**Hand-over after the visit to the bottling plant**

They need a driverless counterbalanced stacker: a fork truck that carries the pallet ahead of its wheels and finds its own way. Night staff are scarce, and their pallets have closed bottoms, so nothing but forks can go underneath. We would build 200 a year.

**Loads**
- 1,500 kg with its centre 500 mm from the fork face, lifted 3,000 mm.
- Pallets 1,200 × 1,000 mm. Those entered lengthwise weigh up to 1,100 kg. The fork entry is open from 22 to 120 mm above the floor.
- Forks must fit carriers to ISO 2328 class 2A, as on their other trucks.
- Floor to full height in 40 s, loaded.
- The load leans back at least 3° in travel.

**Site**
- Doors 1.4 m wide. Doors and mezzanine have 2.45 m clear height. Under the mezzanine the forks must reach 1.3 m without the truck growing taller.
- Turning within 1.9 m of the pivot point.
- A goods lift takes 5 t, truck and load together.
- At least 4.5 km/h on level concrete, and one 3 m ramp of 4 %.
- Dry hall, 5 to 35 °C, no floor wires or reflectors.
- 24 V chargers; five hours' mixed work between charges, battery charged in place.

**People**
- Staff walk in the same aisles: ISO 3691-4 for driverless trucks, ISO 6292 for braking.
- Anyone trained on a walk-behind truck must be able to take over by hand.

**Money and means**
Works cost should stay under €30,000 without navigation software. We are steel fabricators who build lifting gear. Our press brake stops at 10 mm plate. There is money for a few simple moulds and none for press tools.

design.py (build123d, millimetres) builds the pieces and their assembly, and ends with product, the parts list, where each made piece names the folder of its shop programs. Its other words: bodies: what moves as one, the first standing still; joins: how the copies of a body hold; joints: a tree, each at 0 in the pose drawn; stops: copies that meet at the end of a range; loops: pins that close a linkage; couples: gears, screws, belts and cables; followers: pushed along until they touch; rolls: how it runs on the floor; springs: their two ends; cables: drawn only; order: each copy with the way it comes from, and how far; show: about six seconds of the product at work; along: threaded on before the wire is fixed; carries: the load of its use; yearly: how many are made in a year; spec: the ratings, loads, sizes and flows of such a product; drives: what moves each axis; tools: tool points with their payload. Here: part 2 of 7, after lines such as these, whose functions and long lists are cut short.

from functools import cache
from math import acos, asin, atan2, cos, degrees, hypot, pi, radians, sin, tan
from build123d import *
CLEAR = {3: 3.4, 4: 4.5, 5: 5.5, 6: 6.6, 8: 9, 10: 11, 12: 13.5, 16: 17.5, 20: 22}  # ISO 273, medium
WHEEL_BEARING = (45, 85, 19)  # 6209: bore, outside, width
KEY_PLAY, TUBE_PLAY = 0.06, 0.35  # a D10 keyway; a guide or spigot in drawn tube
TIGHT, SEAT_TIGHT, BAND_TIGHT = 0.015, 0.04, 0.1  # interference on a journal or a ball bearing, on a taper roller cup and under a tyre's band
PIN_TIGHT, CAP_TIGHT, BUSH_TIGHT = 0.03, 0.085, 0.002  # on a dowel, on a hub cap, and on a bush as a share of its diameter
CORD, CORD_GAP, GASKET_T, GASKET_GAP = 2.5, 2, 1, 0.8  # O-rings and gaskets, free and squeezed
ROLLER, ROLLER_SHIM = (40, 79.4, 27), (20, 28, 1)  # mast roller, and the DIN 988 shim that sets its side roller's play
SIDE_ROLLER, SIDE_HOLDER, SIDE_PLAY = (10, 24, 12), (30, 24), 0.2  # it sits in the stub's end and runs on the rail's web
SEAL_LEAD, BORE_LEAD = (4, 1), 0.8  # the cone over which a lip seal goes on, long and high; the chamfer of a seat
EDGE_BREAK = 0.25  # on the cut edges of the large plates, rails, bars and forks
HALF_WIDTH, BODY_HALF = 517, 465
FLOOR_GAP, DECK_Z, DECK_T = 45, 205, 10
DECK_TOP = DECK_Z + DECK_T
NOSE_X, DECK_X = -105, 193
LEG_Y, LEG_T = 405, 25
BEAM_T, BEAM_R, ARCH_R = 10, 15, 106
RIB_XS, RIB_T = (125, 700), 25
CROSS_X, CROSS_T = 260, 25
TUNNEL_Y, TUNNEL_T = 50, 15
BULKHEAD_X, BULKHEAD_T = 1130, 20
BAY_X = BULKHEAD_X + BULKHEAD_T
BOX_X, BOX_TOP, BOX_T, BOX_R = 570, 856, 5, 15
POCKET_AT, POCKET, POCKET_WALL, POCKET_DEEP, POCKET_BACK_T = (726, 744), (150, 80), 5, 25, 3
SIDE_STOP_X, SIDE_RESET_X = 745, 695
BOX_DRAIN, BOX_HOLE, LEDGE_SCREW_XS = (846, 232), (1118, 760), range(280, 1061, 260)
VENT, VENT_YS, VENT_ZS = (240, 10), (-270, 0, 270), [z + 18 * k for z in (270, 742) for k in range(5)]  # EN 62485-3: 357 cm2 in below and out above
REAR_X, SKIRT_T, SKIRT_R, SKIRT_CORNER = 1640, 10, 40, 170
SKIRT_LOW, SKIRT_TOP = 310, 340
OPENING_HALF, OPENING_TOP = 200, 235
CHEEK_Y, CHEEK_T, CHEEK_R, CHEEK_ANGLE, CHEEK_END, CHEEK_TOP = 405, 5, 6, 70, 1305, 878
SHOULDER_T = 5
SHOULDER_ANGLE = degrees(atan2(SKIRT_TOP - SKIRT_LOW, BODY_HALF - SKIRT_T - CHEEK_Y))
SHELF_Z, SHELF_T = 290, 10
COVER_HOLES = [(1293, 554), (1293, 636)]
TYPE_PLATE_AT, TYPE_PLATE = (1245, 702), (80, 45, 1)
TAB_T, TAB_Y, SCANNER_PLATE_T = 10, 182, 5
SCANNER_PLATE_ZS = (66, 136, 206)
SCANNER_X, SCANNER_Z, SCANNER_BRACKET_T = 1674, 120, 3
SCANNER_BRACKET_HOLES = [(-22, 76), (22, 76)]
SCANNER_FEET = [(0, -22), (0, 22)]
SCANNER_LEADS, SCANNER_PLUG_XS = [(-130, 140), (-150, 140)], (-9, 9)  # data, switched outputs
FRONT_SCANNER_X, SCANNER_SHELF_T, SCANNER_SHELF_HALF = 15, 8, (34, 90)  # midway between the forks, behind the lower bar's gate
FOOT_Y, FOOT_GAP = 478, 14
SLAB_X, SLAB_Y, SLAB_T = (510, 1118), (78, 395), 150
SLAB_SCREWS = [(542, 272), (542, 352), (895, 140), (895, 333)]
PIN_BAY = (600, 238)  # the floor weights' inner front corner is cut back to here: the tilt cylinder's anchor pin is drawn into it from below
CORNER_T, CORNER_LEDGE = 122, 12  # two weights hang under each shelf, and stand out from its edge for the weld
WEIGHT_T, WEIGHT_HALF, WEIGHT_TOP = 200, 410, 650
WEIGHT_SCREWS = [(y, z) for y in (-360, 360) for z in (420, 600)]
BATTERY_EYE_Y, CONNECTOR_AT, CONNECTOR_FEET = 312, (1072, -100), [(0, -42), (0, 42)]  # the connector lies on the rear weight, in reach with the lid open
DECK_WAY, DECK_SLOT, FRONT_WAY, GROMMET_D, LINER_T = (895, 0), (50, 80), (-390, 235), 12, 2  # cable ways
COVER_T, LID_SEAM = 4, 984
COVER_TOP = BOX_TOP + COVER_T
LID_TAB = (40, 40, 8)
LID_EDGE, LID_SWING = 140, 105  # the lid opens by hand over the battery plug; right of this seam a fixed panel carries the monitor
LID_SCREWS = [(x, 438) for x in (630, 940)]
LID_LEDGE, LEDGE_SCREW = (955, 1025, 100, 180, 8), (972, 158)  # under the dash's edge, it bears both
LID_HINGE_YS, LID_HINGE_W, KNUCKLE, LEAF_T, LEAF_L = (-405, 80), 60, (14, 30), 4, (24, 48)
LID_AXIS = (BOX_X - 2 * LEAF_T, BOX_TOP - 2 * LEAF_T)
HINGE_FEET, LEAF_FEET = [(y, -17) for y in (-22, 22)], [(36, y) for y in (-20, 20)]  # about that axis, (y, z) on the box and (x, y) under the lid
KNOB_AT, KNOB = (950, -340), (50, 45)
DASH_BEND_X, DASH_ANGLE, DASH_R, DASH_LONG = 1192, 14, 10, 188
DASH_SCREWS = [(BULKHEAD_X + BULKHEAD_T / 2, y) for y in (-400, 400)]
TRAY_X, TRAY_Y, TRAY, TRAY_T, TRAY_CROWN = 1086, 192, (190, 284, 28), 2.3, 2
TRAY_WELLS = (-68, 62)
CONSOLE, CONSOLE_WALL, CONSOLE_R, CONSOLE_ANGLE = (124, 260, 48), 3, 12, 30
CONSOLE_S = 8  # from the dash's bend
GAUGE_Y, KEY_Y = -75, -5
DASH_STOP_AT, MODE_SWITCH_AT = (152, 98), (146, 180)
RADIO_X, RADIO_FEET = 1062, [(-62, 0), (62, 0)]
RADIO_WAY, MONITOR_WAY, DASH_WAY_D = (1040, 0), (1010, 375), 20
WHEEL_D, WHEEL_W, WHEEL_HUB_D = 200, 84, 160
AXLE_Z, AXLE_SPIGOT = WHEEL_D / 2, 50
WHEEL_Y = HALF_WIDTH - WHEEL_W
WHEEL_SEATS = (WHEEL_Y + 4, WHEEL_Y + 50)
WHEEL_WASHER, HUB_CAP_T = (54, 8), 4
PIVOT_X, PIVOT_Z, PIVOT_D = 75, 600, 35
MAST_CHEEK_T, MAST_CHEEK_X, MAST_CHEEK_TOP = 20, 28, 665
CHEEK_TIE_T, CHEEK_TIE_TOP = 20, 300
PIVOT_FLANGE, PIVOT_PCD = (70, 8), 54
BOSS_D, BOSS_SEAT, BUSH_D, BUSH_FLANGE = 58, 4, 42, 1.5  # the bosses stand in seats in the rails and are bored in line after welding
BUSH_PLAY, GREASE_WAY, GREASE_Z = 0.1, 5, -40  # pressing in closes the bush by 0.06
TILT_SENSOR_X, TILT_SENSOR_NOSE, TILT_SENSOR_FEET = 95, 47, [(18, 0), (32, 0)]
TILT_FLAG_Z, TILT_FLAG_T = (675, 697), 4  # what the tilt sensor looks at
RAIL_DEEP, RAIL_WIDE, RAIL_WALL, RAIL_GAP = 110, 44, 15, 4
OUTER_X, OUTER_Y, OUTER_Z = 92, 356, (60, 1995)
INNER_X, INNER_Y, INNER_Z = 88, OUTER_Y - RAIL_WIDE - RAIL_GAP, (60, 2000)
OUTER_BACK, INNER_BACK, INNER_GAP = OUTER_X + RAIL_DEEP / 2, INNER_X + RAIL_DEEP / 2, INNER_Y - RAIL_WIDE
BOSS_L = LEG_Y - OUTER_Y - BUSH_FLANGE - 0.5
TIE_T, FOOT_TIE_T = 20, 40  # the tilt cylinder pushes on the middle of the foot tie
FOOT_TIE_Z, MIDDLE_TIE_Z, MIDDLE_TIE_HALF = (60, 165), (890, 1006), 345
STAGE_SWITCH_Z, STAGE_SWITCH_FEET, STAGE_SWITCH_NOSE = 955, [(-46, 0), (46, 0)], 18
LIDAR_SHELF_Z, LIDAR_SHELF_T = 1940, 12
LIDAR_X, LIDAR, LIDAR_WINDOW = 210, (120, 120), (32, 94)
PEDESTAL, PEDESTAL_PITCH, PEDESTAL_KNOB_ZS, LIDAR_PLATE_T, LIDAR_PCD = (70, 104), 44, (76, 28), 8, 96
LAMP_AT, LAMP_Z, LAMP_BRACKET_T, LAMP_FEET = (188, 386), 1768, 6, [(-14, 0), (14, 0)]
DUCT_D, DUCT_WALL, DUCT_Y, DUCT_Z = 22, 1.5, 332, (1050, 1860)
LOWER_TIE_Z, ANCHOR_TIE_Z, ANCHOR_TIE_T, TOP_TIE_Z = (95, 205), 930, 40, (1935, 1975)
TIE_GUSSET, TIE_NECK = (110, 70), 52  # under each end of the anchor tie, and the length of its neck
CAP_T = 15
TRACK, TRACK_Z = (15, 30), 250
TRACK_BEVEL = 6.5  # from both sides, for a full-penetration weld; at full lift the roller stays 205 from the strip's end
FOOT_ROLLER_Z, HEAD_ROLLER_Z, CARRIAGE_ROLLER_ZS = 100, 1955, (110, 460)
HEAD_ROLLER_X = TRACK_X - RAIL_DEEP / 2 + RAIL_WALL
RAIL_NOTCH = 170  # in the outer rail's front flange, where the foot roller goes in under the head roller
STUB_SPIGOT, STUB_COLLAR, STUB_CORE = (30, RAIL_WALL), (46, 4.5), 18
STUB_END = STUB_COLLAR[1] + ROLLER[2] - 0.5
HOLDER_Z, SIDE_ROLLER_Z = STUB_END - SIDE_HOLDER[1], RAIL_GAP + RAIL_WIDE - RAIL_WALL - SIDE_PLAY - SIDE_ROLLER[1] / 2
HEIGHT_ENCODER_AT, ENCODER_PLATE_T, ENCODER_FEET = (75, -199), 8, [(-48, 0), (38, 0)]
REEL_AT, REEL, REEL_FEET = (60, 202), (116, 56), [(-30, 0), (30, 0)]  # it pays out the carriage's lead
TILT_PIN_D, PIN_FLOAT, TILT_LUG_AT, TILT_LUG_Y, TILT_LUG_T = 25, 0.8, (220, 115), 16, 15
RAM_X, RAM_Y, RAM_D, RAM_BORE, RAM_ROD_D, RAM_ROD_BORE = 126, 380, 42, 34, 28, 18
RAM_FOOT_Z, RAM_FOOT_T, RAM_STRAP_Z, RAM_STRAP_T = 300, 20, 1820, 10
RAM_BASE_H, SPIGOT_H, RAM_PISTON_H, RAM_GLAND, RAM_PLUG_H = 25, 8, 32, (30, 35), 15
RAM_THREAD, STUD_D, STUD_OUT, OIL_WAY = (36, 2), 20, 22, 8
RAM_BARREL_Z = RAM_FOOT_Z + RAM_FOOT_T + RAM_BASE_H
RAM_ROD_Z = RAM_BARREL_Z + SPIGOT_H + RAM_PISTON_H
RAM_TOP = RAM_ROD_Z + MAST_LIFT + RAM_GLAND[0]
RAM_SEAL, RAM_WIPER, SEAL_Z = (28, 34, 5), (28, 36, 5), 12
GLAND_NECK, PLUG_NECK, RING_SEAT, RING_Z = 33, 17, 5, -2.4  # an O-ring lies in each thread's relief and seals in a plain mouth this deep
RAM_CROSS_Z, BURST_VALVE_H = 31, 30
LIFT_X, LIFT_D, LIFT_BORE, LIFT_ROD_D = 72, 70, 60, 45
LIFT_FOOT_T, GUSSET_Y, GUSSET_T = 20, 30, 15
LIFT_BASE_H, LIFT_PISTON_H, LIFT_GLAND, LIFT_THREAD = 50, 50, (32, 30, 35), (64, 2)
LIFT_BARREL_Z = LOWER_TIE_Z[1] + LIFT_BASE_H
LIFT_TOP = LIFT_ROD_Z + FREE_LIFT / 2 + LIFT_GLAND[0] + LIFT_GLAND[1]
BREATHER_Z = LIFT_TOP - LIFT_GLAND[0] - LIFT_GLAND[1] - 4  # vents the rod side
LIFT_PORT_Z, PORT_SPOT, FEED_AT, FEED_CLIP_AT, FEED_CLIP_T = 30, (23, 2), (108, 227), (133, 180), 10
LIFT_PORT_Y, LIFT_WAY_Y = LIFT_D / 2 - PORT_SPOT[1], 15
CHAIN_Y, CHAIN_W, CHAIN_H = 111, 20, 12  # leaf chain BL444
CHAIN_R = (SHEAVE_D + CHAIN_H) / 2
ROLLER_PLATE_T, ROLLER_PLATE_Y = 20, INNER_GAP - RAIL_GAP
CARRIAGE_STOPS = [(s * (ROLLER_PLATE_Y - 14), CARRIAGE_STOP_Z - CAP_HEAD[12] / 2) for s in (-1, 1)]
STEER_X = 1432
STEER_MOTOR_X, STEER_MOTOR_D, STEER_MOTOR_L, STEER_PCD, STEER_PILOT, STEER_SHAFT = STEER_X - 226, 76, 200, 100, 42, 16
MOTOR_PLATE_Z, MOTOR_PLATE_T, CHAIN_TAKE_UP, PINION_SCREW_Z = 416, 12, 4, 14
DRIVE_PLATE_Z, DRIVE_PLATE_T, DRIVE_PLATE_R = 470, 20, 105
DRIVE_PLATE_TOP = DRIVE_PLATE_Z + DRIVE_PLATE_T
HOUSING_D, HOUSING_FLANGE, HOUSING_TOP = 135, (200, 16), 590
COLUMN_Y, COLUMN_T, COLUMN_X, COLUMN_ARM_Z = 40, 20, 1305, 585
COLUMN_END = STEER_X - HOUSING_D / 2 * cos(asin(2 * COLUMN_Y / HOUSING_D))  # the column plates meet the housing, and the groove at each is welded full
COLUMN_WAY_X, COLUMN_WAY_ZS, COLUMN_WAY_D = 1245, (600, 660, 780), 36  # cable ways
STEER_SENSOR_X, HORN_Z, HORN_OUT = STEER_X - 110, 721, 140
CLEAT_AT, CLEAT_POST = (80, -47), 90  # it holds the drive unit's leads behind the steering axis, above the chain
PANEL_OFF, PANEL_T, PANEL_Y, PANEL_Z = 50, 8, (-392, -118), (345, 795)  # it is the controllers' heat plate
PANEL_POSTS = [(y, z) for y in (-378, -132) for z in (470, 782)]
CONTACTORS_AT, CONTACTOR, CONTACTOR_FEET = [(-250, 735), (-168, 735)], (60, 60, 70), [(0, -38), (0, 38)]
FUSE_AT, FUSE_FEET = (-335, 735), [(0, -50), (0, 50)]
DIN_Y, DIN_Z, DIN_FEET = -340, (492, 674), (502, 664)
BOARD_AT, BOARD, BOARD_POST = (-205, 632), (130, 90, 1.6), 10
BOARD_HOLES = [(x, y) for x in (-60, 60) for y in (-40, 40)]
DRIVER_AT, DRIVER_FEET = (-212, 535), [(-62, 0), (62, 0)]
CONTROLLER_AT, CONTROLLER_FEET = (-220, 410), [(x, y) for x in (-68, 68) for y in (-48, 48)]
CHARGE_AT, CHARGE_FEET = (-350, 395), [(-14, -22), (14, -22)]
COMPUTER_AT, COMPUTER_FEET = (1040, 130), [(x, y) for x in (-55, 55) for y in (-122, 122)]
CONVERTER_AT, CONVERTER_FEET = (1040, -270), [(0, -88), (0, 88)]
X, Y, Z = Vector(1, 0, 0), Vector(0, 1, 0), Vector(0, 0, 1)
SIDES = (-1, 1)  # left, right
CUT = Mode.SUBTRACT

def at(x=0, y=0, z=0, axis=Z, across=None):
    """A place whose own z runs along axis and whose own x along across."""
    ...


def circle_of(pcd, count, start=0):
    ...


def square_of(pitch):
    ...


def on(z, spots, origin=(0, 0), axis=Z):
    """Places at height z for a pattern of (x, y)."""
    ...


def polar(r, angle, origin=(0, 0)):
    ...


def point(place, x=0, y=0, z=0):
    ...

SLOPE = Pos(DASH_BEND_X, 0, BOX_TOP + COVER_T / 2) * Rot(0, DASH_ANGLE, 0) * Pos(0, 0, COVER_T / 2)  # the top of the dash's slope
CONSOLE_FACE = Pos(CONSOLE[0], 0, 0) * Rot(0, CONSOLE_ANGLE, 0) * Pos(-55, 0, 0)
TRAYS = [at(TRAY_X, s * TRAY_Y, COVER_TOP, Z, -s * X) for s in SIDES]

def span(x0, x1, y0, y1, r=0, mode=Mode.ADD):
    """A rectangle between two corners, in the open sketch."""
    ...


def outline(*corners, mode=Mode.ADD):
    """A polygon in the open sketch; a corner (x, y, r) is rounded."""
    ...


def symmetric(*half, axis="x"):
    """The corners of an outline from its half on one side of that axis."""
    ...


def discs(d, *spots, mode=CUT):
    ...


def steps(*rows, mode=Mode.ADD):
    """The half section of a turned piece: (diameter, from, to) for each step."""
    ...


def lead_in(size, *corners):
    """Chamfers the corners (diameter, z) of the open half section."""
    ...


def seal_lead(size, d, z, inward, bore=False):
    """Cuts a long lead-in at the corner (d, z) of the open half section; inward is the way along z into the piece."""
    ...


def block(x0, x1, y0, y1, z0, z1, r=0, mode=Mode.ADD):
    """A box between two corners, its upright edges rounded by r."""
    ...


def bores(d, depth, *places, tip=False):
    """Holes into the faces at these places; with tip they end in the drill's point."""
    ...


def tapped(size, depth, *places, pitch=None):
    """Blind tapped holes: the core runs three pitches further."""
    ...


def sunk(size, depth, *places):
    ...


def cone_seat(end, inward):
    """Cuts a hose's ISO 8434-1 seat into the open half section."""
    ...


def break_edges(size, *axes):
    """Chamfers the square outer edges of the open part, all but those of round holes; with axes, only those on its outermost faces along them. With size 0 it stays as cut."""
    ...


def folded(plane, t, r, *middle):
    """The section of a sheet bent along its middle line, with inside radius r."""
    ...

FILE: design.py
@cache
def make_right_side_beam(edge=EDGE_BREAK):
    middle, run = HALF_WIDTH - BEAM_T / 2, HALF_WIDTH - BODY_HALF
    knee = BULKHEAD_X - run - BEAM_T / 2 * tan(radians(22.5))
    with BuildPart() as beam:
        extrude(folded(Plane.XY.offset(FLOOR_GAP), BEAM_T, BEAM_R, (45, middle), (knee, middle), polar(BEAM_T / 2, 225, (BULKHEAD_X, BODY_HALF))), DECK_Z - FLOOR_GAP, Z)
        bores(2 * ARCH_R, BEAM_T, at(0, HALF_WIDTH, AXLE_Z, Y))
        break_edges(edge)
    return beam.part


@cache
def make_left_side_beam(edge=EDGE_BREAK):
    with BuildPart() as beam:
        add(mirror(make_right_side_beam(edge), Plane.XZ, mode=Mode.PRIVATE))
    return beam.part


@cache
def make_beam_rib():
    with BuildPart() as rib:
        with BuildSketch():
            span(LEG_Y + LEG_T, HALF_WIDTH - BEAM_T, FLOOR_GAP, DECK_Z)
        extrude(amount=RIB_T)
        tapped(12, 24, at(FOOT_Y, FLOOR_GAP, RIB_T / 2, -Y))
    return rib.part


@cache
def make_battery_box(edge=EDGE_BREAK):
    front, side = BOX_X + BOX_T / 2, BODY_HALF - BOX_T / 2
    with BuildPart() as box:
        extrude(folded(Plane.XY.offset(DECK_TOP), BOX_T, BOX_R, *symmetric((BAY_X, side), (front, side))[:2], (front, -side), (BAY_X, -side)), BOX_TOP - DECK_TOP, Z)
        with BuildSketch(Plane.XZ):
            with Locations(POCKET_AT):
                RectangleRounded(POCKET[0] - 2 * POCKET_WALL, POCKET[1] - 2 * POCKET_WALL, 5)
            discs(10, BOX_DRAIN, mode=Mode.ADD)
            discs(6, BOX_HOLE, mode=Mode.ADD)
        extrude(amount=BODY_HALF, both=True, mode=CUT)
        with BuildSketch(Plane.YZ.offset(BOX_X)):
            with Locations(*[(y, z) for y in VENT_YS for z in VENT_ZS]):
                SlotOverall(*VENT)
            with Locations(*[(y, BOX_TOP) for y in LID_HINGE_YS]):  # the hinges pass under the lid
                Rectangle(KNUCKLE[1] + 2, 2 * LEAF_T + 1)
            discs(5, *[(y + u, LID_AXIS[1] + v) for y in LID_HINGE_YS for u, v in HINGE_FEET], mode=Mode.ADD)
        extrude(amount=BOX_T, mode=CUT)
        bores(GROMMET_D, BOX_T, at(BOX_X, *FRONT_WAY, -X))
        break_edges(edge)
    return box.part


@cache
def make_stop_pocket():
    with BuildPart() as pocket:
        with BuildSketch():
            RectangleRounded(*POCKET, 2 * POCKET_WALL)
            RectangleRounded(POCKET[0] - 2 * POCKET_WALL, POCKET[1] - 2 * POCKET_WALL, POCKET_WALL, mode=CUT)
        extrude(amount=POCKET_DEEP)
    return pocket.part


@cache
def make_pocket_back():
    with BuildPart() as back:
        with BuildSketch():
            with Locations(POCKET_AT):
                RectangleRounded(*POCKET, 2 * POCKET_WALL)
            discs(22.5, (SIDE_STOP_X, POCKET_AT[1]), (SIDE_RESET_X, POCKET_AT[1]))  # IEC 60947-5-1
        extrude(amount=POCKET_BACK_T)
    return back.part


@cache
def make_skirt(edge=EDGE_BREAK):
    side, rear = BODY_HALF - SKIRT_T / 2, REAR_X - SKIRT_T / 2
    corner = SKIRT_CORNER - SKIRT_T / 2 * (1 - tan(radians(22.5)))
    bend = (SKIRT_R + SKIRT_T) * tan(radians(22.5))
    half = [(BAY_X, side), (rear - corner, side), (rear, side - corner)]
    with BuildPart() as skirt:
        extrude(folded(Plane.XY.offset(FLOOR_GAP), SKIRT_T, SKIRT_R, *symmetric(*half)), SKIRT_TOP - FLOOR_GAP, Z)
        for s in SIDES:  # the sides are lower, and rise on the corners
            with BuildSketch(Plane((REAR_X - SKIRT_CORNER, s * BODY_HALF, 0), Vector(1, -s, 0), Vector(-s, -1, 0))):
                outline((-300, SKIRT_LOW), (bend + 1, SKIRT_LOW), (bend + 36, SKIRT_TOP), (-300, SKIRT_TOP))
            extrude(amount=300, both=True, mode=CUT)
        with BuildSketch(Plane.YZ.offset(REAR_X - SKIRT_T)):
            span(-OPENING_HALF, OPENING_HALF, 0, OPENING_TOP, 12)
        extrude(amount=SKIRT_T, mode=CUT)
        break_edges(edge)
    return skirt.part


@cache
def make_shoulder(edge=EDGE_BREAK):
    """Drawn from the skirt's inner edge up the slope."""
    wide = hypot(SKIRT_TOP - SKIRT_LOW, BODY_HALF - SKIRT_T - CHEEK_Y)
    knee = REAR_X - SKIRT_CORNER - SKIRT_T * tan(radians(22.5))
    with BuildPart() as shoulder:
        with BuildSketch():
            outline((BAY_X, 0), (knee, 0, SKIRT_R), (knee + wide * cos(radians(SHOULDER_ANGLE)), wide), (BAY_X, wide))
        extrude(amount=SHOULDER_T)
        break_edges(edge)
    return shoulder.part


def shelf_outline(gap=0, ledge=0):
    """Beside the drive unit: so far from skirt and bulkhead, and so much wider at its free edge."""
    front, side, rear = BAY_X + gap, BODY_HALF - SKIRT_T - gap, REAR_X - SKIRT_T - gap
    corner = SKIRT_CORNER - (SKIRT_T + gap) * (1 - tan(radians(22.5)))
    outline((front, side), (rear - corner, side, SKIRT_R - gap), (rear, side - corner, SKIRT_R - gap), (rear, 160 - ledge),
            (STEER_X + 70, 220 - ledge, 100), (STEER_X - 50 - ledge / 2, 220 - ledge, 60), (STEER_X - 120 - ledge / 2, 335 - ledge, 40), (front, 335 - ledge))


@cache
def make_shelf(edge=EDGE_BREAK):
    with BuildPart() as shelf:
        with BuildSketch():
            shelf_outline()
        extrude(amount=SHELF_T)
        break_edges(edge)
    return shelf.part


@cache
def make_corner_weight():
    with BuildPart() as weight:
        with BuildSketch():
            shelf_outline(2, CORNER_LEDGE)
            span(REAR_X - SKIRT_T - 2 * TAB_T, REAR_X, 0, TAB_Y + 46, mode=CUT)  # room for the scanner plate and its tab
        extrude(amount=CORNER_T)
    return weight.part


@cache
def make_right_cheek(edge=EDGE_BREAK):
    start = polar(CHEEK_T / 2, 270 - CHEEK_ANGLE, (BAY_X + CHEEK_T * sin(radians(CHEEK_ANGLE)), BODY_HALF))
    middle = CHEEK_Y - CHEEK_T / 2
    knee = start[0] + (start[1] - middle) / tan(radians(CHEEK_ANGLE))
    facet = hypot(knee - start[0], start[1] - middle) - (CHEEK_R + CHEEK_T / 2) * tan(radians(CHEEK_ANGLE / 2)) - 1
    with BuildPart() as cheek:
        extrude(folded(Plane.XY.offset(SKIRT_LOW), CHEEK_T, CHEEK_R, start, (knee, middle), (CHEEK_END, middle)), CHEEK_TOP - SKIRT_LOW, Z)
        with BuildSketch(Plane((*start, 0), Vector(polar(1, -CHEEK_ANGLE)), Vector(polar(1, -CHEEK_ANGLE - 90)))):
            outline((0, SKIRT_LOW), (200, SKIRT_LOW), (200, SKIRT_TOP), (facet, SKIRT_TOP), (8, SKIRT_LOW + 1), (0, SKIRT_LOW + 1))
            outline((0, COVER_TOP), (facet, CHEEK_TOP), (0, CHEEK_TOP))
        extrude(amount=200, both=True, mode=CUT)
        with BuildSketch(Plane.XZ.offset(-CHEEK_Y)):
            span(knee + 15, CHEEK_END, CHEEK_TOP - 120, CHEEK_TOP)
            outline((knee, CHEEK_TOP), (knee + 50, CHEEK_TOP, 100), (CHEEK_END, CHEEK_TOP - 56, 70), (CHEEK_END, 700), (knee, 700), mode=CUT)
            discs(6, *COVER_HOLES, mode=Mode.ADD)
        extrude(amount=CHEEK_T, mode=CUT)
        break_edges(edge)
    return cheek.part


@cache
def make_left_cheek(edge=EDGE_BREAK):
    with BuildPart() as cheek:
        add(mirror(make_right_cheek(edge), Plane.XZ, mode=Mode.PRIVATE))
    return cheek.part


@cache
def make_column_plate(edge=EDGE_BREAK):
    top = BOX_TOP - 8
    with BuildPart() as plate:
        with BuildSketch():
            outline((BAY_X, DRIVE_PLATE_TOP), (COLUMN_END, DRIVE_PLATE_TOP), (COLUMN_END, COLUMN_ARM_Z), (COLUMN_X, COLUMN_ARM_Z, 45),
                    (COLUMN_X, top - (COLUMN_X - DASH_BEND_X) * tan(radians(DASH_ANGLE))), (DASH_BEND_X, top), (BAY_X, top))
            discs(COLUMN_WAY_D, *[(COLUMN_WAY_X, z) for z in COLUMN_WAY_ZS])
        extrude(amount=COLUMN_T)
        break_edges(edge)
    return plate.part


@cache
def make_drive_plate(edge=EDGE_BREAK):
    with BuildPart() as plate:
        with BuildSketch():
            span(BAY_X - STEER_X, 0, -DRIVE_PLATE_R, DRIVE_PLATE_R)
            Circle(DRIVE_PLATE_R)
            discs(HOUSING_D + 0.4, (0, 0))
            discs(12, (STEER_SENSOR_X - STEER_X, 0))
            discs(8, CLEAT_AT)
        extrude(amount=DRIVE_PLATE_T)
        break_edges(edge)
    return plate.part


@cache
def make_motor_plate():
    with BuildPart() as plate:
        with BuildSketch():
            outline(*symmetric((BAY_X - STEER_MOTOR_X, 90), (48, 48, 12)))
            SlotCenterToCenter(CHAIN_TAKE_UP, STEER_PILOT + 0.6, mode=CUT)
            span(0, 48, -10, 10, mode=CUT)
            discs(6, *circle_of(STEER_PCD, 4, 45))
        extrude(amount=MOTOR_PLATE_T)
    return plate.part


@cache
def make_scanner_tab():
    with BuildPart() as tab:
        with BuildSketch():
            span(-18, 42, FLOOR_GAP, OPENING_TOP - 5)
            discs(10, *[(0, z) for z in SCANNER_PLATE_ZS])
        extrude(amount=TAB_T)
    return tab.part


@cache
def make_scanner_shelf():
    """Welded under the cross member, it reaches forward under the mast's foot."""
    nose, root = SCANNER_SHELF_HALF
    with BuildPart() as shelf:
        with BuildSketch():
            outline(*symmetric((CROSS_X + CROSS_T - FRONT_SCANNER_X, root), (60, root, 30), (-30, nose, 8)))
            discs(CLEAR[4], *SCANNER_FEET)
        extrude(amount=SCANNER_SHELF_T)
    return shelf.part


@cache
def make_lid_tab():
    reach = BODY_HALF - BOX_T - LID_SCREWS[1][1]
    with BuildPart() as tab:
        with BuildSketch():
            outline(*symmetric((LID_TAB[0] / 2, reach), (LID_TAB[0] / 2, reach - LID_TAB[1], 8), axis="y"))
            discs(8, (0, 0))
        extrude(amount=LID_TAB[2])
    return tab.part


@cache
def make_mast_cheek(edge=EDGE_BREAK):
    back = DECK_X + CHEEK_TIE_T
    with BuildPart() as cheek:
        with BuildSketch():
            outline((MAST_CHEEK_X, DECK_TOP), (back, DECK_TOP), (back, 420, 300), (back - 45, MAST_CHEEK_TOP, 45), (MAST_CHEEK_X, MAST_CHEEK_TOP, 35))
            discs(PIVOT_D, (PIVOT_X, PIVOT_Z))
            discs(6, *[(PIVOT_X + x, PIVOT_Z + z) for x, z in circle_of(PIVOT_PCD, 3, 90)])
        extrude(amount=MAST_CHEEK_T)
        break_edges(edge)
        tapped(5, 10, *[at(TILT_SENSOR_X + x, MAST_CHEEK_TOP, MAST_CHEEK_T / 2, Y) for x, _ in TILT_SENSOR_FEET])
    return cheek.part


@cache
def make_cheek_tie(edge=EDGE_BREAK):
    with BuildPart() as tie:
        with BuildSketch():
            span(-LEG_Y, LEG_Y, DECK_TOP, CHEEK_TIE_TOP)
        extrude(amount=CHEEK_TIE_T)
        break_edges(edge)
    return tie.part


@cache
def make_floor_weight():
    """Tapped in both faces: the left one is turned over."""
    with BuildPart() as weight:
        with BuildSketch():
            (front, back), (inner, outer) = SLAB_X, SLAB_Y
            outline(*[(*corner, 15) for corner in ((PIN_BAY[0], inner), (back, inner), (back, outer), (front, outer), (front, PIN_BAY[1]), PIN_BAY)])
        extrude(amount=SLAB_T)
        tapped(16, 30, *on(SLAB_T, SLAB_SCREWS), *on(0, SLAB_SCREWS, axis=-Z))
    return weight.part


@cache
def make_rear_weight():
    front = BULKHEAD_X - WEIGHT_T
    feet = [(x + u, y + v) for (x, y), holes in ((COMPUTER_AT, COMPUTER_FEET), (CONVERTER_AT, CONVERTER_FEET), (CONNECTOR_AT, CONNECTOR_FEET)) for u, v in holes]
    with BuildPart() as weight:
        with BuildSketch():
            span(-WEIGHT_HALF, WEIGHT_HALF, DECK_TOP, WEIGHT_TOP, 15)
        extrude(amount=WEIGHT_T)
        tapped(16, 30, *on(WEIGHT_T, WEIGHT_SCREWS))
        tapped(5, 12, *[at(y, WEIGHT_TOP, x - front, Y) for x, y in feet])
    return weight.part


# ---------------------------------------------------------------- covers
@cache
def make_lid(edge=EDGE_BREAK):
    with BuildPart() as lid:
        with BuildSketch():
            outline((BOX_X, -BODY_HALF, BOX_R + BOX_T), (LID_SEAM - 1, -BODY_HALF), (LID_SEAM - 1, LID_EDGE - 1), (BOX_X, LID_EDGE - 1))
            discs(CLEAR[8], KNOB_AT)
            discs(CLEAR[6], *[(LID_AXIS[0] + u, y + v) for y in LID_HINGE_YS for u, v in LEAF_FEET])
        extrude(amount=COVER_T)
        break_edges(edge)
    return lid.part


@cache
def make_lid_panel(edge=EDGE_BREAK):
    with BuildPart() as panel:
        with BuildSketch():
            outline((BOX_X, LID_EDGE + 1), (LID_SEAM - 1, LID_EDGE + 1), (LID_SEAM - 1, BODY_HALF), (BOX_X, BODY_HALF, BOX_R + BOX_T))
            discs(CLEAR[8], *LID_SCREWS, LEDGE_SCREW)
        extrude(amount=COVER_T)
        break_edges(edge)
    return panel.part


@cache
def make_lid_ledge():
    with BuildPart() as ledge:
        with BuildSketch():
            span(*LID_LEDGE[:4], 8)
            discs(8, LEDGE_SCREW)
        extrude(amount=LID_LEDGE[4])
    return ledge.part


@cache
def make_lid_knob():
    d, h = KNOB
    with BuildPart() as knob:
        with BuildSketch(Plane.XZ):
            steps((d, 0, h))
            lead_in(3, (d, h))
        revolve(axis=Axis.Z)
        tapped(8, 16, at(axis=-Z))
    return knob.part


@cache
def make_dash(edge=EDGE_BREAK):
    middle, inside = BOX_TOP + COVER_T / 2, CHEEK_Y - CHEEK_T - 2
    wells = [point(tray, 0, y)[:2] for tray in TRAYS for y in TRAY_WELLS]
    with BuildPart() as dash:
        extrude(folded(Plane.XZ, COVER_T, DASH_R, (LID_SEAM + 1, middle), (DASH_BEND_X, middle), polar(DASH_LONG, -DASH_ANGLE, (DASH_BEND_X, middle))), BODY_HALF, both=True)
        for s in SIDES:  # it passes between the cheeks
            with BuildSketch(Plane.XY.offset(BOX_TOP - 100)):
                span(BAY_X, REAR_X, s * inside, s * BODY_HALF)
            extrude(amount=200, mode=CUT)
        with BuildSketch(Plane(SLOPE)):
            span(DASH_LONG - 80, DASH_LONG, -inside, inside)
            span(0, DASH_LONG, -inside, inside, 70, CUT)
            span(CONSOLE_S + 8, CONSOLE_S + 108, GAUGE_Y - 40, KEY_Y + 25, 10)
            discs(22.5, DASH_STOP_AT, MODE_SWITCH_AT, mode=Mode.ADD)  # IEC 60947-5-1
        extrude(amount=-COVER_T, mode=CUT)
        bores(CLEAR[8], COVER_T, *on(COVER_TOP, DASH_SCREWS))
        bores(4, COVER_T, *on(COVER_TOP, wells), *on(COVER_TOP, RADIO_FEET, (RADIO_X, 0)))
        bores(DASH_WAY_D, COVER_T, *on(COVER_TOP, (RADIO_WAY, MONITOR_WAY)))
        break_edges(edge)
    return dash.part


def tray_body(wall):
    """The tray's outside, or with a wall the tool that it is formed on."""
    long, wide, high = TRAY
    slope, top = high * tan(radians(15)), high - wall * TRAY_CROWN / TRAY_T
    with BuildPart() as body:
        for z, less in ((0, wall), (top, slope + wall * 0.75)):
            with BuildSketch(Plane.XY.offset(z)):
                RectangleRounded(long - 2 * less, wide - 2 * less, 30 - less)
        loft()
        for z, more in ((TRAY_T - wall, wall * 0.75), (top, slope + wall * 0.75)):
            with BuildSketch(Plane.XY.offset(z)):
                discs(82 + 2 * more, (0, TRAY_WELLS[0]), mode=Mode.ADD)
        loft(mode=CUT)
        for z, more in ((TRAY_T - wall, wall * 0.75), (top, slope + wall * 0.75)):
            with BuildSketch(Plane.XY.offset(z)):
                with Locations((0, TRAY_WELLS[1])):
                    RectangleRounded(124 + 2 * more, 92 + 2 * more, 14 + more)
        loft(mode=CUT)
        fillet(body.faces().sort_by(Axis.Z)[-1].edges(), 6 - wall)
    return body.part


@cache
def make_deck_tray():
    outside, inside = tray_body(0), tray_body(TRAY_T)
    with BuildPart() as tray:
        add(outside)
        add(inside, mode=CUT)
        bores(CLEAR[4], TRAY_T, *on(TRAY_T, [(0, y) for y in TRAY_WELLS]))
    return tray.part


def console_line(inset):
    """The console's back, top and face, so far inside its skin."""
    long, _, high = CONSOLE
    foot = long - inset / sin(radians(CONSOLE_ANGLE))
    return (inset, 0), (inset, high - inset), (foot - (high - inset) / tan(radians(CONSOLE_ANGLE)), high - inset), (foot, 0)


@cache
def make_console():
    *line, _ = console_line(CONSOLE_WALL / 2)
    lip = CONSOLE_WALL / 2 * cos(radians(CONSOLE_ANGLE))
    line.append(polar(lip / sin(radians(CONSOLE_ANGLE)), 180 - CONSOLE_ANGLE, console_line(CONSOLE_WALL / 2)[-1]))
    with BuildPart() as console:
        extrude(folded(Plane.XZ, CONSOLE_WALL, CONSOLE_R, *line), CONSOLE[1] / 2, both=True)
        bores(52.5, CONSOLE_WALL, CONSOLE_FACE * Pos(0, GAUGE_Y, 0))
        bores(22.5, CONSOLE_WALL, CONSOLE_FACE * Pos(0, KEY_Y, 0))  # IEC 60947-5-1
    return console.part


@cache
def make_console_end():
    back, top, ridge, foot = console_line(CONSOLE_WALL)
    with BuildPart() as end:
        with BuildSketch():
            outline(back, (*top, CONSOLE_R), (*ridge, CONSOLE_R), foot)
        extrude(amount=CONSOLE_WALL)
    return end.part


@cache
def make_type_plate():
    with BuildPart() as plate:
        with BuildSketch():
            RectangleRounded(*TYPE_PLATE[:2], 3)
        extrude(amount=TYPE_PLATE[2])
    return plate.part


@cache
def make_scanner_plate(edge=EDGE_BREAK):
    with BuildPart() as plate:
        with BuildSketch():
            span(2 - OPENING_HALF, OPENING_HALF - 2, FLOOR_GAP, OPENING_TOP - 2, 10)
            discs(CLEAR[10], *[(s * TAB_Y, z) for s in SIDES for z in SCANNER_PLATE_ZS])
            discs(5, *SCANNER_BRACKET_HOLES)
            discs(GROMMET_D, *SCANNER_LEADS)
        extrude(amount=SCANNER_PLATE_T)
        break_edges(edge)
    return plate.part


@cache
def make_scanner_bracket():
    t = SCANNER_BRACKET_T
    back = REAR_X - SKIRT_T + SCANNER_PLATE_T
    with BuildPart() as bracket:
        extrude(folded(Plane.XZ, t, 4, (back + t / 2, 60), (back + t / 2, SCANNER_Z - t / 2), (SCANNER_X + 30, SCANNER_Z - t / 2)), 36, both=True)
        bores(CLEAR[5], t, *[at(back + t, y, z, X) for y, z in SCANNER_BRACKET_HOLES])
        bores(CLEAR[4], t, *on(SCANNER_Z, SCANNER_FEET, (SCANNER_X, 0)))
    return bracket.part


@cache
def make_panel(edge=EDGE_BREAK):
    feet = [(CONTACTORS_AT[0], CONTACTOR_FEET), (CONTACTORS_AT[1], CONTACTOR_FEET), (FUSE_AT, FUSE_FEET), (DRIVER_AT, DRIVER_FEET),
            (CONTROLLER_AT, CONTROLLER_FEET), (CHARGE_AT, CHARGE_FEET), ((DIN_Y, 0), [(0, z) for z in DIN_FEET])]
    with BuildPart() as panel:
        with BuildSketch():
            span(*PANEL_Y, *PANEL_Z, 8)
            discs(CLEAR[8], *PANEL_POSTS)
            discs(5, *[(y + u, z + v) for (y, z), holes in feet for u, v in holes])
            discs(3, *[(BOARD_AT[0] + u, BOARD_AT[1] + v) for u, v in BOARD_HOLES])
        extrude(amount=PANEL_T)
        break_edges(edge)
    return panel.part


@cache
def make_interface_board():
    with BuildPart() as board:
        with BuildSketch():
            Rectangle(*BOARD[:2])
            discs(3.2, *BOARD_HOLES)
        extrude(amount=BOARD[2])
    return board.part


# ---------------------------------------------------------------- load wheels; z is the distance from the middle plane
@cache
def make_stub_axle():
    bore, end = WHEEL_BEARING[0], WHEEL_SEATS[1] + WHEEL_BEARING[2] - 0.5
    with BuildPart() as axle:
        with BuildSketch(Plane.XZ):
            steps((AXLE_SPIGOT - 0.1, LEG_Y, LEG_Y + LEG_T), (56, LEG_Y + LEG_T, WHEEL_SEATS[0]), (bore, WHEEL_SEATS[0], end))
            lead_in(1, (bore, end))
            lead_in(3, (AXLE_SPIGOT, LEG_Y))
        revolve(axis=Axis.Z)
        tapped(10, 22, at(z=end))
    return axle.part


@cache
def make_wheel_hub():
    seat, wide = WHEEL_BEARING[1] - TIGHT, WHEEL_BEARING[2]
    with BuildPart() as hub:  # knurled under the tyre's band
        with BuildSketch(Plane.XZ):
            steps((WHEEL_HUB_D, WHEEL_Y, HALF_WIDTH))
            steps((seat - 8, WHEEL_Y, HALF_WIDTH), (seat, WHEEL_Y, WHEEL_SEATS[0] + wide), (seat, WHEEL_SEATS[1], HALF_WIDTH), mode=CUT)
            lead_in(1, *[(d, z) for d in (seat, WHEEL_HUB_D) for z in (WHEEL_Y, HALF_WIDTH)])
        revolve(axis=Axis.Z)
    return hub.part


@cache
def make_wheel_spacer():
    with BuildPart() as spacer:
        with BuildSketch():
            Circle(27)
            Circle(23, mode=CUT)
        extrude(amount=WHEEL_SEATS[1] - WHEEL_SEATS[0] - WHEEL_BEARING[2])
    return spacer.part


def end_washer(d, t, size):
    with BuildPart() as washer:
        with BuildSketch(Plane.XZ):
            steps((d, 0, t))
            lead_in(0.5, (d, t))
        revolve(axis=Axis.Z)
        sunk(size, t, at(z=t))
    return washer.part


@cache
def make_wheel_washer():
    return end_washer(*WHEEL_WASHER, 10)


@cache
def make_hub_cap():
    d, high = WHEEL_BEARING[1] + CAP_TIGHT, HALF_WIDTH - WHEEL_SEATS[1] - WHEEL_BEARING[2]
    with BuildPart() as cap:
        with BuildSketch(Plane.XZ):
            steps((d, 0, high))
            steps((d - 8, 0, high - HUB_CAP_T), mode=CUT)
            lead_in(1, (d, 0))
            lead_in(0.5, (d, high))
        revolve(axis=Axis.Z)
    return cap.part


# ---------------------------------------------------------------- outer mast
def channel():
    """The rails' section, its back on the x axis."""
    span(-RAIL_DEEP / 2, RAIL_DEEP / 2, 0, RAIL_WIDE)
    span(RAIL_WALL - RAIL_DEEP / 2, RAIL_DEEP / 2 - RAIL_WALL, RAIL_WALL, RAIL_WIDE, mode=CUT)


@cache
def make_outer_rail(edge=EDGE_BREAK):
    """The right-hand one; its front flange is on +x."""
    long = OUTER_Z[1] - OUTER_Z[0]
    with BuildPart() as rail:
        with BuildSketch():
            channel()
        extrude(amount=long)
        block(RAIL_DEEP / 2 - RAIL_WALL, RAIL_DEEP / 2, RAIL_WALL, RAIL_WIDE, long - RAIL_NOTCH, long, mode=CUT)
        bores(STUB_SPIGOT[0], RAIL_WALL, at(OUTER_X - HEAD_ROLLER_X, 0, HEAD_ROLLER_Z - OUTER_Z[0], -Y))
        bores(BOSS_D + 0.2, BOSS_SEAT, at(OUTER_X - PIVOT_X, 0, PIVOT_Z - OUTER_Z[0], -Y))
        break_edges(edge, Axis.Z)
    return rail.part


@cache
def make_left_outer_rail(edge=EDGE_BREAK):
    with BuildPart() as rail:
        add(mirror(make_outer_rail(edge), Plane.YZ, mode=Mode.PRIVATE))
    return rail.part


@cache
def make_foot_tie(edge=EDGE_BREAK):
    with BuildPart() as tie:
        with BuildSketch():
            span(-MIDDLE_TIE_HALF, MIDDLE_TIE_HALF, *FOOT_TIE_Z)
        extrude(amount=FOOT_TIE_T)
        break_edges(edge)
    return tie.part


@cache
def make_middle_tie(edge=EDGE_BREAK):
    with BuildPart() as tie:
        with BuildSketch():
            span(-MIDDLE_TIE_HALF, MIDDLE_TIE_HALF, *MIDDLE_TIE_Z, 6)
            discs(8, *[(y, STAGE_SWITCH_Z) for y, _ in STAGE_SWITCH_FEET])
            discs(STAGE_SWITCH_NOSE + 1, (0, STAGE_SWITCH_Z))
        extrude(amount=TIE_T)
        break_edges(edge)
    return tie.part

@cache
def make_lidar_shelf(edge=EDGE_BREAK):
    rim, nose = OUTER_BACK + 45, LIDAR_X + PEDESTAL[0] / 2 + 8
    with BuildPart() as shelf:
        with BuildSketch():
            outline(*symmetric((OUTER_BACK, OUTER_Y), (rim - 20, OUTER_Y, 10), (rim, 130, 60), (nose, 55, 20)))
            discs(CLEAR[8], *[(LIDAR_X + x, y) for x, y in square_of(PEDESTAL_PITCH)])
        extrude(amount=LIDAR_SHELF_T)
        break_edges(edge)
    return shelf.part


@cache
def make_lidar_pedestal():
    with BuildPart() as pedestal:
        with BuildSketch():
            Rectangle(PEDESTAL[0], PEDESTAL[0])
        extrude(amount=PEDESTAL[1])
        tapped(8, 18, *on(0, square_of(PEDESTAL_PITCH), axis=-Z))
        tapped(6, 14, *on(PEDESTAL[1], square_of(PEDESTAL_PITCH)))
        tapped(8, 16, *[at(0, -PEDESTAL[0] / 2, z, -Y) for z in PEDESTAL_KNOB_ZS])
    return pedestal.part


@cache
def make_lidar_plate():
    with BuildPart() as plate:
        with BuildSketch():
            Circle(LIDAR[0] / 2 - 4)
            discs(CLEAR[4], *circle_of(LIDAR_PCD, 4))
        extrude(amount=LIDAR_PLATE_T)
        sunk(6, LIDAR_PLATE_T, *on(LIDAR_PLATE_T, square_of(PEDESTAL_PITCH)))
    return plate.part


@cache
def make_tilt_lug():
    (x, z), root = TILT_LUG_AT, OUTER_BACK + FOOT_TIE_T
    with BuildPart() as lug:
        with BuildSketch():
            outline((root, z - 40), (x + 30, z - 28, 24), (x + 30, z + 28, 24), (root, z + 40))
            discs(TILT_PIN_D, TILT_LUG_AT)
        extrude(amount=TILT_LUG_T)
    return lug.part


@cache
def make_tilt_flag():
    with BuildPart() as flag:
        with BuildSketch():
            tip = -LEG_Y - MAST_CHEEK_T - 2
            outline((-OUTER_Y, TILT_FLAG_Z[0]), (-OUTER_Y, TILT_FLAG_Z[1]), (tip, TILT_FLAG_Z[1], 4), (tip, TILT_FLAG_Z[0], 4))
        extrude(amount=TILT_FLAG_T)
    return flag.part


def tilt_pin(grip):
    """A headed pin with a DIN 471 groove beyond its grip."""
    d, groove = TILT_PIN_D - 0.2, grip + PIN_FLOAT
    with BuildPart() as pin:
        with BuildSketch(Plane.XZ):
            steps((34, -5, 0), (d, 0, groove), (23.9, groove, groove + 1.3), (d, groove + 1.3, groove + 5.8))
            lead_in(1, (d, groove + 5.8), (34, -5))
        revolve(axis=Axis.Z)
    return pin.part


@cache
def make_lug_pin():
    return tilt_pin(2 * (TILT_LUG_Y + TILT_LUG_T))


@cache
def make_anchor_pin():
    return tilt_pin(2 * (TUNNEL_Y + TUNNEL_T))


@cache
def make_pivot_boss():
    with BuildPart() as boss:
        with BuildSketch(Plane.XZ):
            steps((BOSS_D, -BOSS_SEAT, BOSS_L))
            steps((BUSH_D - 0.8, -BOSS_SEAT, BOSS_L), (BUSH_D, 0, BOSS_L), mode=CUT)
            lead_in(1, (BUSH_D, BOSS_L), (BOSS_D, -BOSS_SEAT))
        revolve(axis=Axis.Z)
    return boss.part


def flanged_bush(bore, d, long, flange_d, flange_t):
    with BuildPart() as bush:
        with BuildSketch(Plane.XZ):
            steps((round(d * (1 + BUSH_TIGHT), 2), -long, 0), (flange_d, 0, flange_t))
            steps((bore, -long, flange_t), mode=CUT)
            lead_in(0.5, (d, -long), (bore, flange_t))
        revolve(axis=Axis.Z)
    return bush.part


@cache
def make_pivot_bush():
    return flanged_bush(PIVOT_D + BUSH_PLAY, BUSH_D, 35, 52, BUSH_FLANGE)


@cache
def make_pivot_pin():
    d, t = PIVOT_FLANGE
    long = MAST_CHEEK_T + 38
    with BuildPart() as pin:
        with BuildSketch(Plane.XZ):
            steps((PIVOT_D - 0.1, -long, 0), (d, 0, t))
            lead_in(1.5, (PIVOT_D, -long), (d, t))
        revolve(axis=Axis.Z)
        bores(CLEAR[6], t, *on(t, circle_of(PIVOT_PCD, 3)))
        tapped(6, 8, at(z=t))
        bores(GREASE_WAY, t - GREASE_Z + 3, at(z=t), tip=True)
        bores(GREASE_WAY - 1, PIVOT_D, at(0, PIVOT_D / 2, GREASE_Z, Y))
    return pin.part


@cache
def make_ram_foot():
    with BuildPart() as foot:
        with BuildSketch():
            outline((OUTER_X - 30, OUTER_Y), (OUTER_BACK + 4, OUTER_Y), (OUTER_BACK + 4, LEG_Y - 2, 12), (OUTER_X, LEG_Y - 2, 20))
            discs(CLEAR[STUD_D], (RAM_X, RAM_Y))
        extrude(amount=RAM_FOOT_T)
    return foot.part


@cache
def make_ram_strap():
    inner, outer = RAM_D / 2 + 1, RAM_D / 2 + 10
    with BuildPart() as strap:
        with BuildSketch():
            span(RAM_X - outer, RAM_X + outer, OUTER_Y, RAM_Y)
            discs(2 * outer, (RAM_X, RAM_Y), mode=Mode.ADD)
            span(RAM_X - outer, RAM_X + outer, INNER_Y, OUTER_Y, mode=CUT)
            discs(2 * inner, (RAM_X, RAM_Y))
            span(RAM_X - 12, RAM_X + 12, OUTER_Y, RAM_Y, mode=CUT)
        extrude(amount=RAM_STRAP_T)
    return strap.part


@cache
def make_lamp_bracket():
    x, y = LAMP_AT
    foot = DUCT_Y + DUCT_D / 2 + 1
    with BuildPart() as bracket:
        with BuildSketch():
            outline((OUTER_BACK, foot), (x + 26, foot, 12), (x + 26, y + 26, 20), (x - 26, y + 26, 10), (x - 26, OUTER_Y), (OUTER_BACK, OUTER_Y))
            discs(CLEAR[4], *[(x + u, y + v) for u, v in LAMP_FEET])
            discs(10, LAMP_AT)
        extrude(amount=LAMP_BRACKET_T)
    return bracket.part


@cache
def make_cable_duct():
    with BuildPart() as duct:
        with BuildSketch():
            Circle(DUCT_D / 2)
            Circle(DUCT_D / 2 - DUCT_WALL, mode=CUT)
        extrude(amount=DUCT_Z[1] - DUCT_Z[0])
    return duct.part


@cache
def make_encoder_plate():
    with BuildPart() as plate:
        with BuildSketch():
            outline(*symmetric((OUTER_BACK - HEIGHT_ENCODER_AT[0], 30), (-58, 30, 8)))
            discs(5, *ENCODER_FEET)
        extrude(amount=ENCODER_PLATE_T)
    return plate.part


@cache
def make_reel_plate():
    with BuildPart() as plate:
        with BuildSketch():
            outline(*symmetric((OUTER_BACK - REEL_AT[0], REEL[1] / 2), (-44, REEL[1] / 2, 8)))
            discs(CLEAR[6], *REEL_FEET)
        extrude(amount=ENCODER_PLATE_T)
    return plate.part


# ---------------------------------------------------------------- inner mast
@cache
def make_left_inner_rail(edge=EDGE_BREAK):
    with BuildPart() as rail:
        with BuildSketch():
            channel()
        extrude(amount=INNER_Z[1] - INNER_Z[0])
        bores(STUB_SPIGOT[0], RAIL_WALL, at(OUTER_X - INNER_X, 0, FOOT_ROLLER_Z - INNER_Z[0], -Y))
        break_edges(edge, Axis.Z)
    return rail.part


@cache
def make_right_inner_rail(edge=EDGE_BREAK):
    with BuildPart() as rail:
        add(mirror(make_left_inner_rail(edge), Plane.YZ, mode=Mode.PRIVATE))
    return rail.part


@cache
def make_track_strip():
    """Its welded edge is on y = 0."""
    half = TRACK[0] / 2
    with BuildPart() as strip:
        with BuildSketch():
            outline(*symmetric((half - TRACK_BEVEL, 0), (half, TRACK_BEVEL), (half, TRACK[1]), axis="y"))
        extrude(amount=INNER_Z[1] - TRACK_Z)
    return strip.part


@cache
def make_lower_tie(edge=EDGE_BREAK):
    with BuildPart() as tie:
        with BuildSketch():
            span(-INNER_GAP, INNER_GAP, *LOWER_TIE_Z)
            discs(12, *CARRIAGE_STOPS)
        extrude(amount=TIE_T)
        break_edges(edge)
    return tie.part


@cache
def make_top_tie(edge=EDGE_BREAK):
    with BuildPart() as tie:
        with BuildSketch():
            span(-INNER_GAP, INNER_GAP, *TOP_TIE_Z)
        extrude(amount=TIE_T)
        break_edges(edge)
        tapped(6, 13, at(FEED_CLIP_AT[1], TOP_TIE_Z[1], FEED_CLIP_AT[0] - INNER_BACK + TIE_T, Y))
    return tie.part


@cache
def make_anchor_tie(edge=EDGE_BREAK):
    neck, belly = INNER_BACK - TIE_T, LIFT_X + 12
    with BuildPart() as tie:
        with BuildSketch():
            outline(*symmetric((INNER_BACK, INNER_GAP), (neck, INNER_GAP), (neck, INNER_GAP - TIE_NECK, 20), (belly, 144, 30), (belly, 52, 10), (LIFT_X - 54, 52, 45)))
            discs(LIFT_D + 3, (LIFT_X, 0))
            discs(CLEAR[16], *[(LIFT_X + CHAIN_R, s * CHAIN_Y) for s in SIDES])
        extrude(amount=ANCHOR_TIE_T)
        break_edges(edge)
        tapped(6, 13, at(*FEED_CLIP_AT, ANCHOR_TIE_T))
        tapped(10, 14, at(INNER_BACK, 0, STAGE_SWITCH_Z - ANCHOR_TIE_Z, X))
    return tie.part


@cache
def make_tie_gusset():
    """Drawn from the corner between the rail and the tie."""
    long, high = TIE_GUSSET
    with BuildPart() as gusset:
        with BuildSketch():
            outline((0, 0), (long, 0), (long, -10), (20, -high), (0, -high))
        extrude(amount=TIE_T)
    return gusset.part


@cache
def make_rail_cap():
    front, stop = INNER_X - RAIL_DEEP / 2, ROLLER_PLATE_Y - ROLLER_PLATE_T
    with BuildPart() as cap:
        with BuildSketch():
            outline((front, stop, 10), (INNER_BACK - TIE_T, stop), (INNER_BACK, INNER_GAP), (INNER_BACK, OUTER_Y), (RAM_X + 26, OUTER_Y + 8, 10), (RAM_X + 26, RAM_Y + 26, 20),
                    (RAM_X - 26, RAM_Y + 26, 30), (front, OUTER_Y - 12, 10))
            discs(CLEAR[STUD_D], (RAM_X, RAM_Y))
        extrude(amount=CAP_T)
    return cap.part


@cache
def make_cylinder_foot():
    with BuildPart() as foot:
        with BuildSketch():
            outline(*symmetric((INNER_BACK - TIE_T, 52), (LIFT_X - 44, 52, 20)))
            discs(CLEAR[12], (LIFT_X, 0))
        extrude(amount=LIFT_FOOT_T)
    return foot.part


@cache
def make_gusset():
    back, top = INNER_BACK - TIE_T, LOWER_TIE_Z[1] - LIFT_FOOT_T
    with BuildPart() as gusset:
        with BuildSketch():
            outline((back, top), (back - 80, top), (back - 80, top - 15), (back - 15, top - 80), (back, top - 80))
        extrude(amount=GUSSET_T)
    return gusset.part


@cache
def make_roller_stub():
    (spigot, deep), (collar, high), floor = STUB_SPIGOT, STUB_COLLAR, HOLDER_Z - ROLLER_SHIM[2]
    with BuildPart() as stub:
        with BuildSketch(Plane.XZ):
            steps((spigot - 0.1, -deep, 0), (collar, 0, high), (ROLLER[0] + 0.02, high, STUB_END))
            steps((SIDE_HOLDER[0] - SEAT_TIGHT, floor, STUB_END), mode=CUT)
            lead_in(1, (ROLLER[0], STUB_END), (SIDE_HOLDER[0], STUB_END))
            lead_in(3, (spigot, -deep))
        revolve(axis=Axis.Z)
        bores(STUB_CORE, 1, at(z=floor), tip=True)
    return stub.part


# ---------------------------------------------------------------- side rams: plungers, whose hollow rods pass the oil on
def tube(d, bore, long):
    with BuildSketch() as section:
        Circle(d / 2)
        Circle(bore / 2, mode=CUT)
    extrude(section.sketch, long)


@cache
def make_ram_barrel():
    long, mouth = RAM_TOP - RAM_BARREL_Z, GLAND_NECK + 2 * CORD_GAP
    with BuildPart() as barrel:
        with BuildSketch(Plane.XZ):
            steps((RAM_D, 0, long))
            steps((RAM_BORE, 0, long), (RAM_THREAD[0], long - RAM_GLAND[0] - 4, long), (mouth, long - RING_SEAT, long), mode=CUT)
            lead_in(BORE_LEAD, (mouth, long))
        revolve(axis=Axis.Z)
    return barrel.part


@cache
def make_ram_base():
    end = -RAM_FOOT_T - STUD_OUT
    with BuildPart() as base:
        with BuildSketch(Plane.XZ):
            steps((STUD_D, end, 0), (RAM_D, 0, RAM_BASE_H), (RAM_BORE - TUBE_PLAY, RAM_BASE_H, RAM_BASE_H + SPIGOT_H))
            steps((OIL_WAY, end, RAM_BASE_H + SPIGOT_H), mode=CUT)
            cone_seat(end, 1)
            lead_in(1, (STUD_D, end), (RAM_BORE, RAM_BASE_H + SPIGOT_H), (RAM_D, 0))
        revolve(axis=Axis.Z)
    return base.part


@cache
def make_ram_rod():
    long, mouth = INNER_Z[1] - RAM_PLUG_H - RAM_ROD_Z, PLUG_NECK + 2 * CORD_GAP
    with BuildPart() as rod:
        with BuildSketch(Plane.XZ):
            steps((RAM_ROD_D, 0, long))
            steps((RAM_ROD_BORE, 0, long), (STUD_D, 0, 26), (STUD_D, long - 26, long), (mouth, long - RING_SEAT, long), mode=CUT)
            lead_in(BORE_LEAD, (mouth, long))
        revolve(axis=Axis.Z)
        bores(5, RAM_ROD_D, at(RAM_ROD_D / 2, 0, RAM_CROSS_Z, X))  # lets the oil round the guide; at full stroke it stays 8 under the seal
    return rod.part


@cache
def make_ram_guide():
    d = RAM_BORE - TUBE_PLAY
    with BuildPart() as guide:
        with BuildSketch(Plane.XZ):
            steps((d, -RAM_PISTON_H, 0), (PLUG_NECK, 0, 4), (STUD_D, 4, 22))
            steps((OIL_WAY, -RAM_PISTON_H, 22), mode=CUT)
            lead_in(1, (d, -RAM_PISTON_H), (STUD_D, 22))
        revolve(axis=Axis.Z)
    return guide.part


@cache
def make_ram_plug():
    end = RAM_PLUG_H + CAP_T + STUD_OUT
    with BuildPart() as plug:
        with BuildSketch(Plane.XZ):
            steps((STUD_D, -22, -4), (PLUG_NECK, -4, 0), (RAM_ROD_D, 0, RAM_PLUG_H), (STUD_D, RAM_PLUG_H, end))
            steps((OIL_WAY, -22, end), mode=CUT)
            cone_seat(end, -1)
            seal_lead(SEAL_LEAD, RAM_ROD_D, RAM_PLUG_H, -1)
            lead_in(1, (STUD_D, -22), (STUD_D, end))
        revolve(axis=Axis.Z)
    return plug.part


@cache
def make_ram_gland():
    (thread, head), d = RAM_GLAND, RAM_D + 4
    with BuildPart() as gland:
        with BuildSketch(Plane.XZ):
            steps((RAM_THREAD[0], -thread, -4), (GLAND_NECK, -4, 0), (d, 0, head))
            steps((RAM_ROD_D + 0.1, -thread, head), (RAM_SEAL[1], SEAL_Z, SEAL_Z + RAM_SEAL[2]), (RAM_WIPER[1], head - RAM_WIPER[2], head), mode=CUT)
            lead_in(1, (RAM_THREAD[0], -thread), (d, head))
        revolve(axis=Axis.Z)
        bores(5, 3, *[at(s * d / 2, 0, 6, s * X) for s in SIDES], tip=True)  # for a hook spanner
    return gland.part


# ---------------------------------------------------------------- central cylinder, crosshead
@cache
def make_lift_barrel():
    long = LIFT_TOP - LIFT_BARREL_Z
    step = long - LIFT_GLAND[1] - 4
    with BuildPart() as barrel:
        with BuildSketch(Plane.XZ):
            steps((LIFT_D, 0, long))
            steps((LIFT_BORE, 0, long), (LIFT_THREAD[0], step, long), mode=CUT)
            seal_lead(SEAL_LEAD, LIFT_BORE, step, -1, bore=True)
        revolve(axis=Axis.Z)
        bores(5, LIFT_D / 2, at(LIFT_D / 2, 0, BREATHER_Z - LIFT_BARREL_Z, X))
    return barrel.part


@cache
def make_lift_base():
    top = LIFT_BASE_H + SPIGOT_H
    with BuildPart() as base:
        with BuildSketch(Plane.XZ):
            steps((LIFT_D, 0, LIFT_BASE_H), (LIFT_BORE - TUBE_PLAY, LIFT_BASE_H, top))
            lead_in(1, (LIFT_D, 0), (LIFT_BORE, top))
        revolve(axis=Axis.Z)
        tapped(12, 18, at(axis=-Z))
        bores(OIL_WAY, top - LIFT_PORT_Z + 3, at(0, LIFT_WAY_Y, top), tip=True)
        bores(*PORT_SPOT, at(0, LIFT_D / 2, LIFT_PORT_Z, Y))
        tapped(14, 13, at(0, LIFT_PORT_Y, LIFT_PORT_Z, Y), pitch=1.5)  # ISO 9974 port
    return base.part
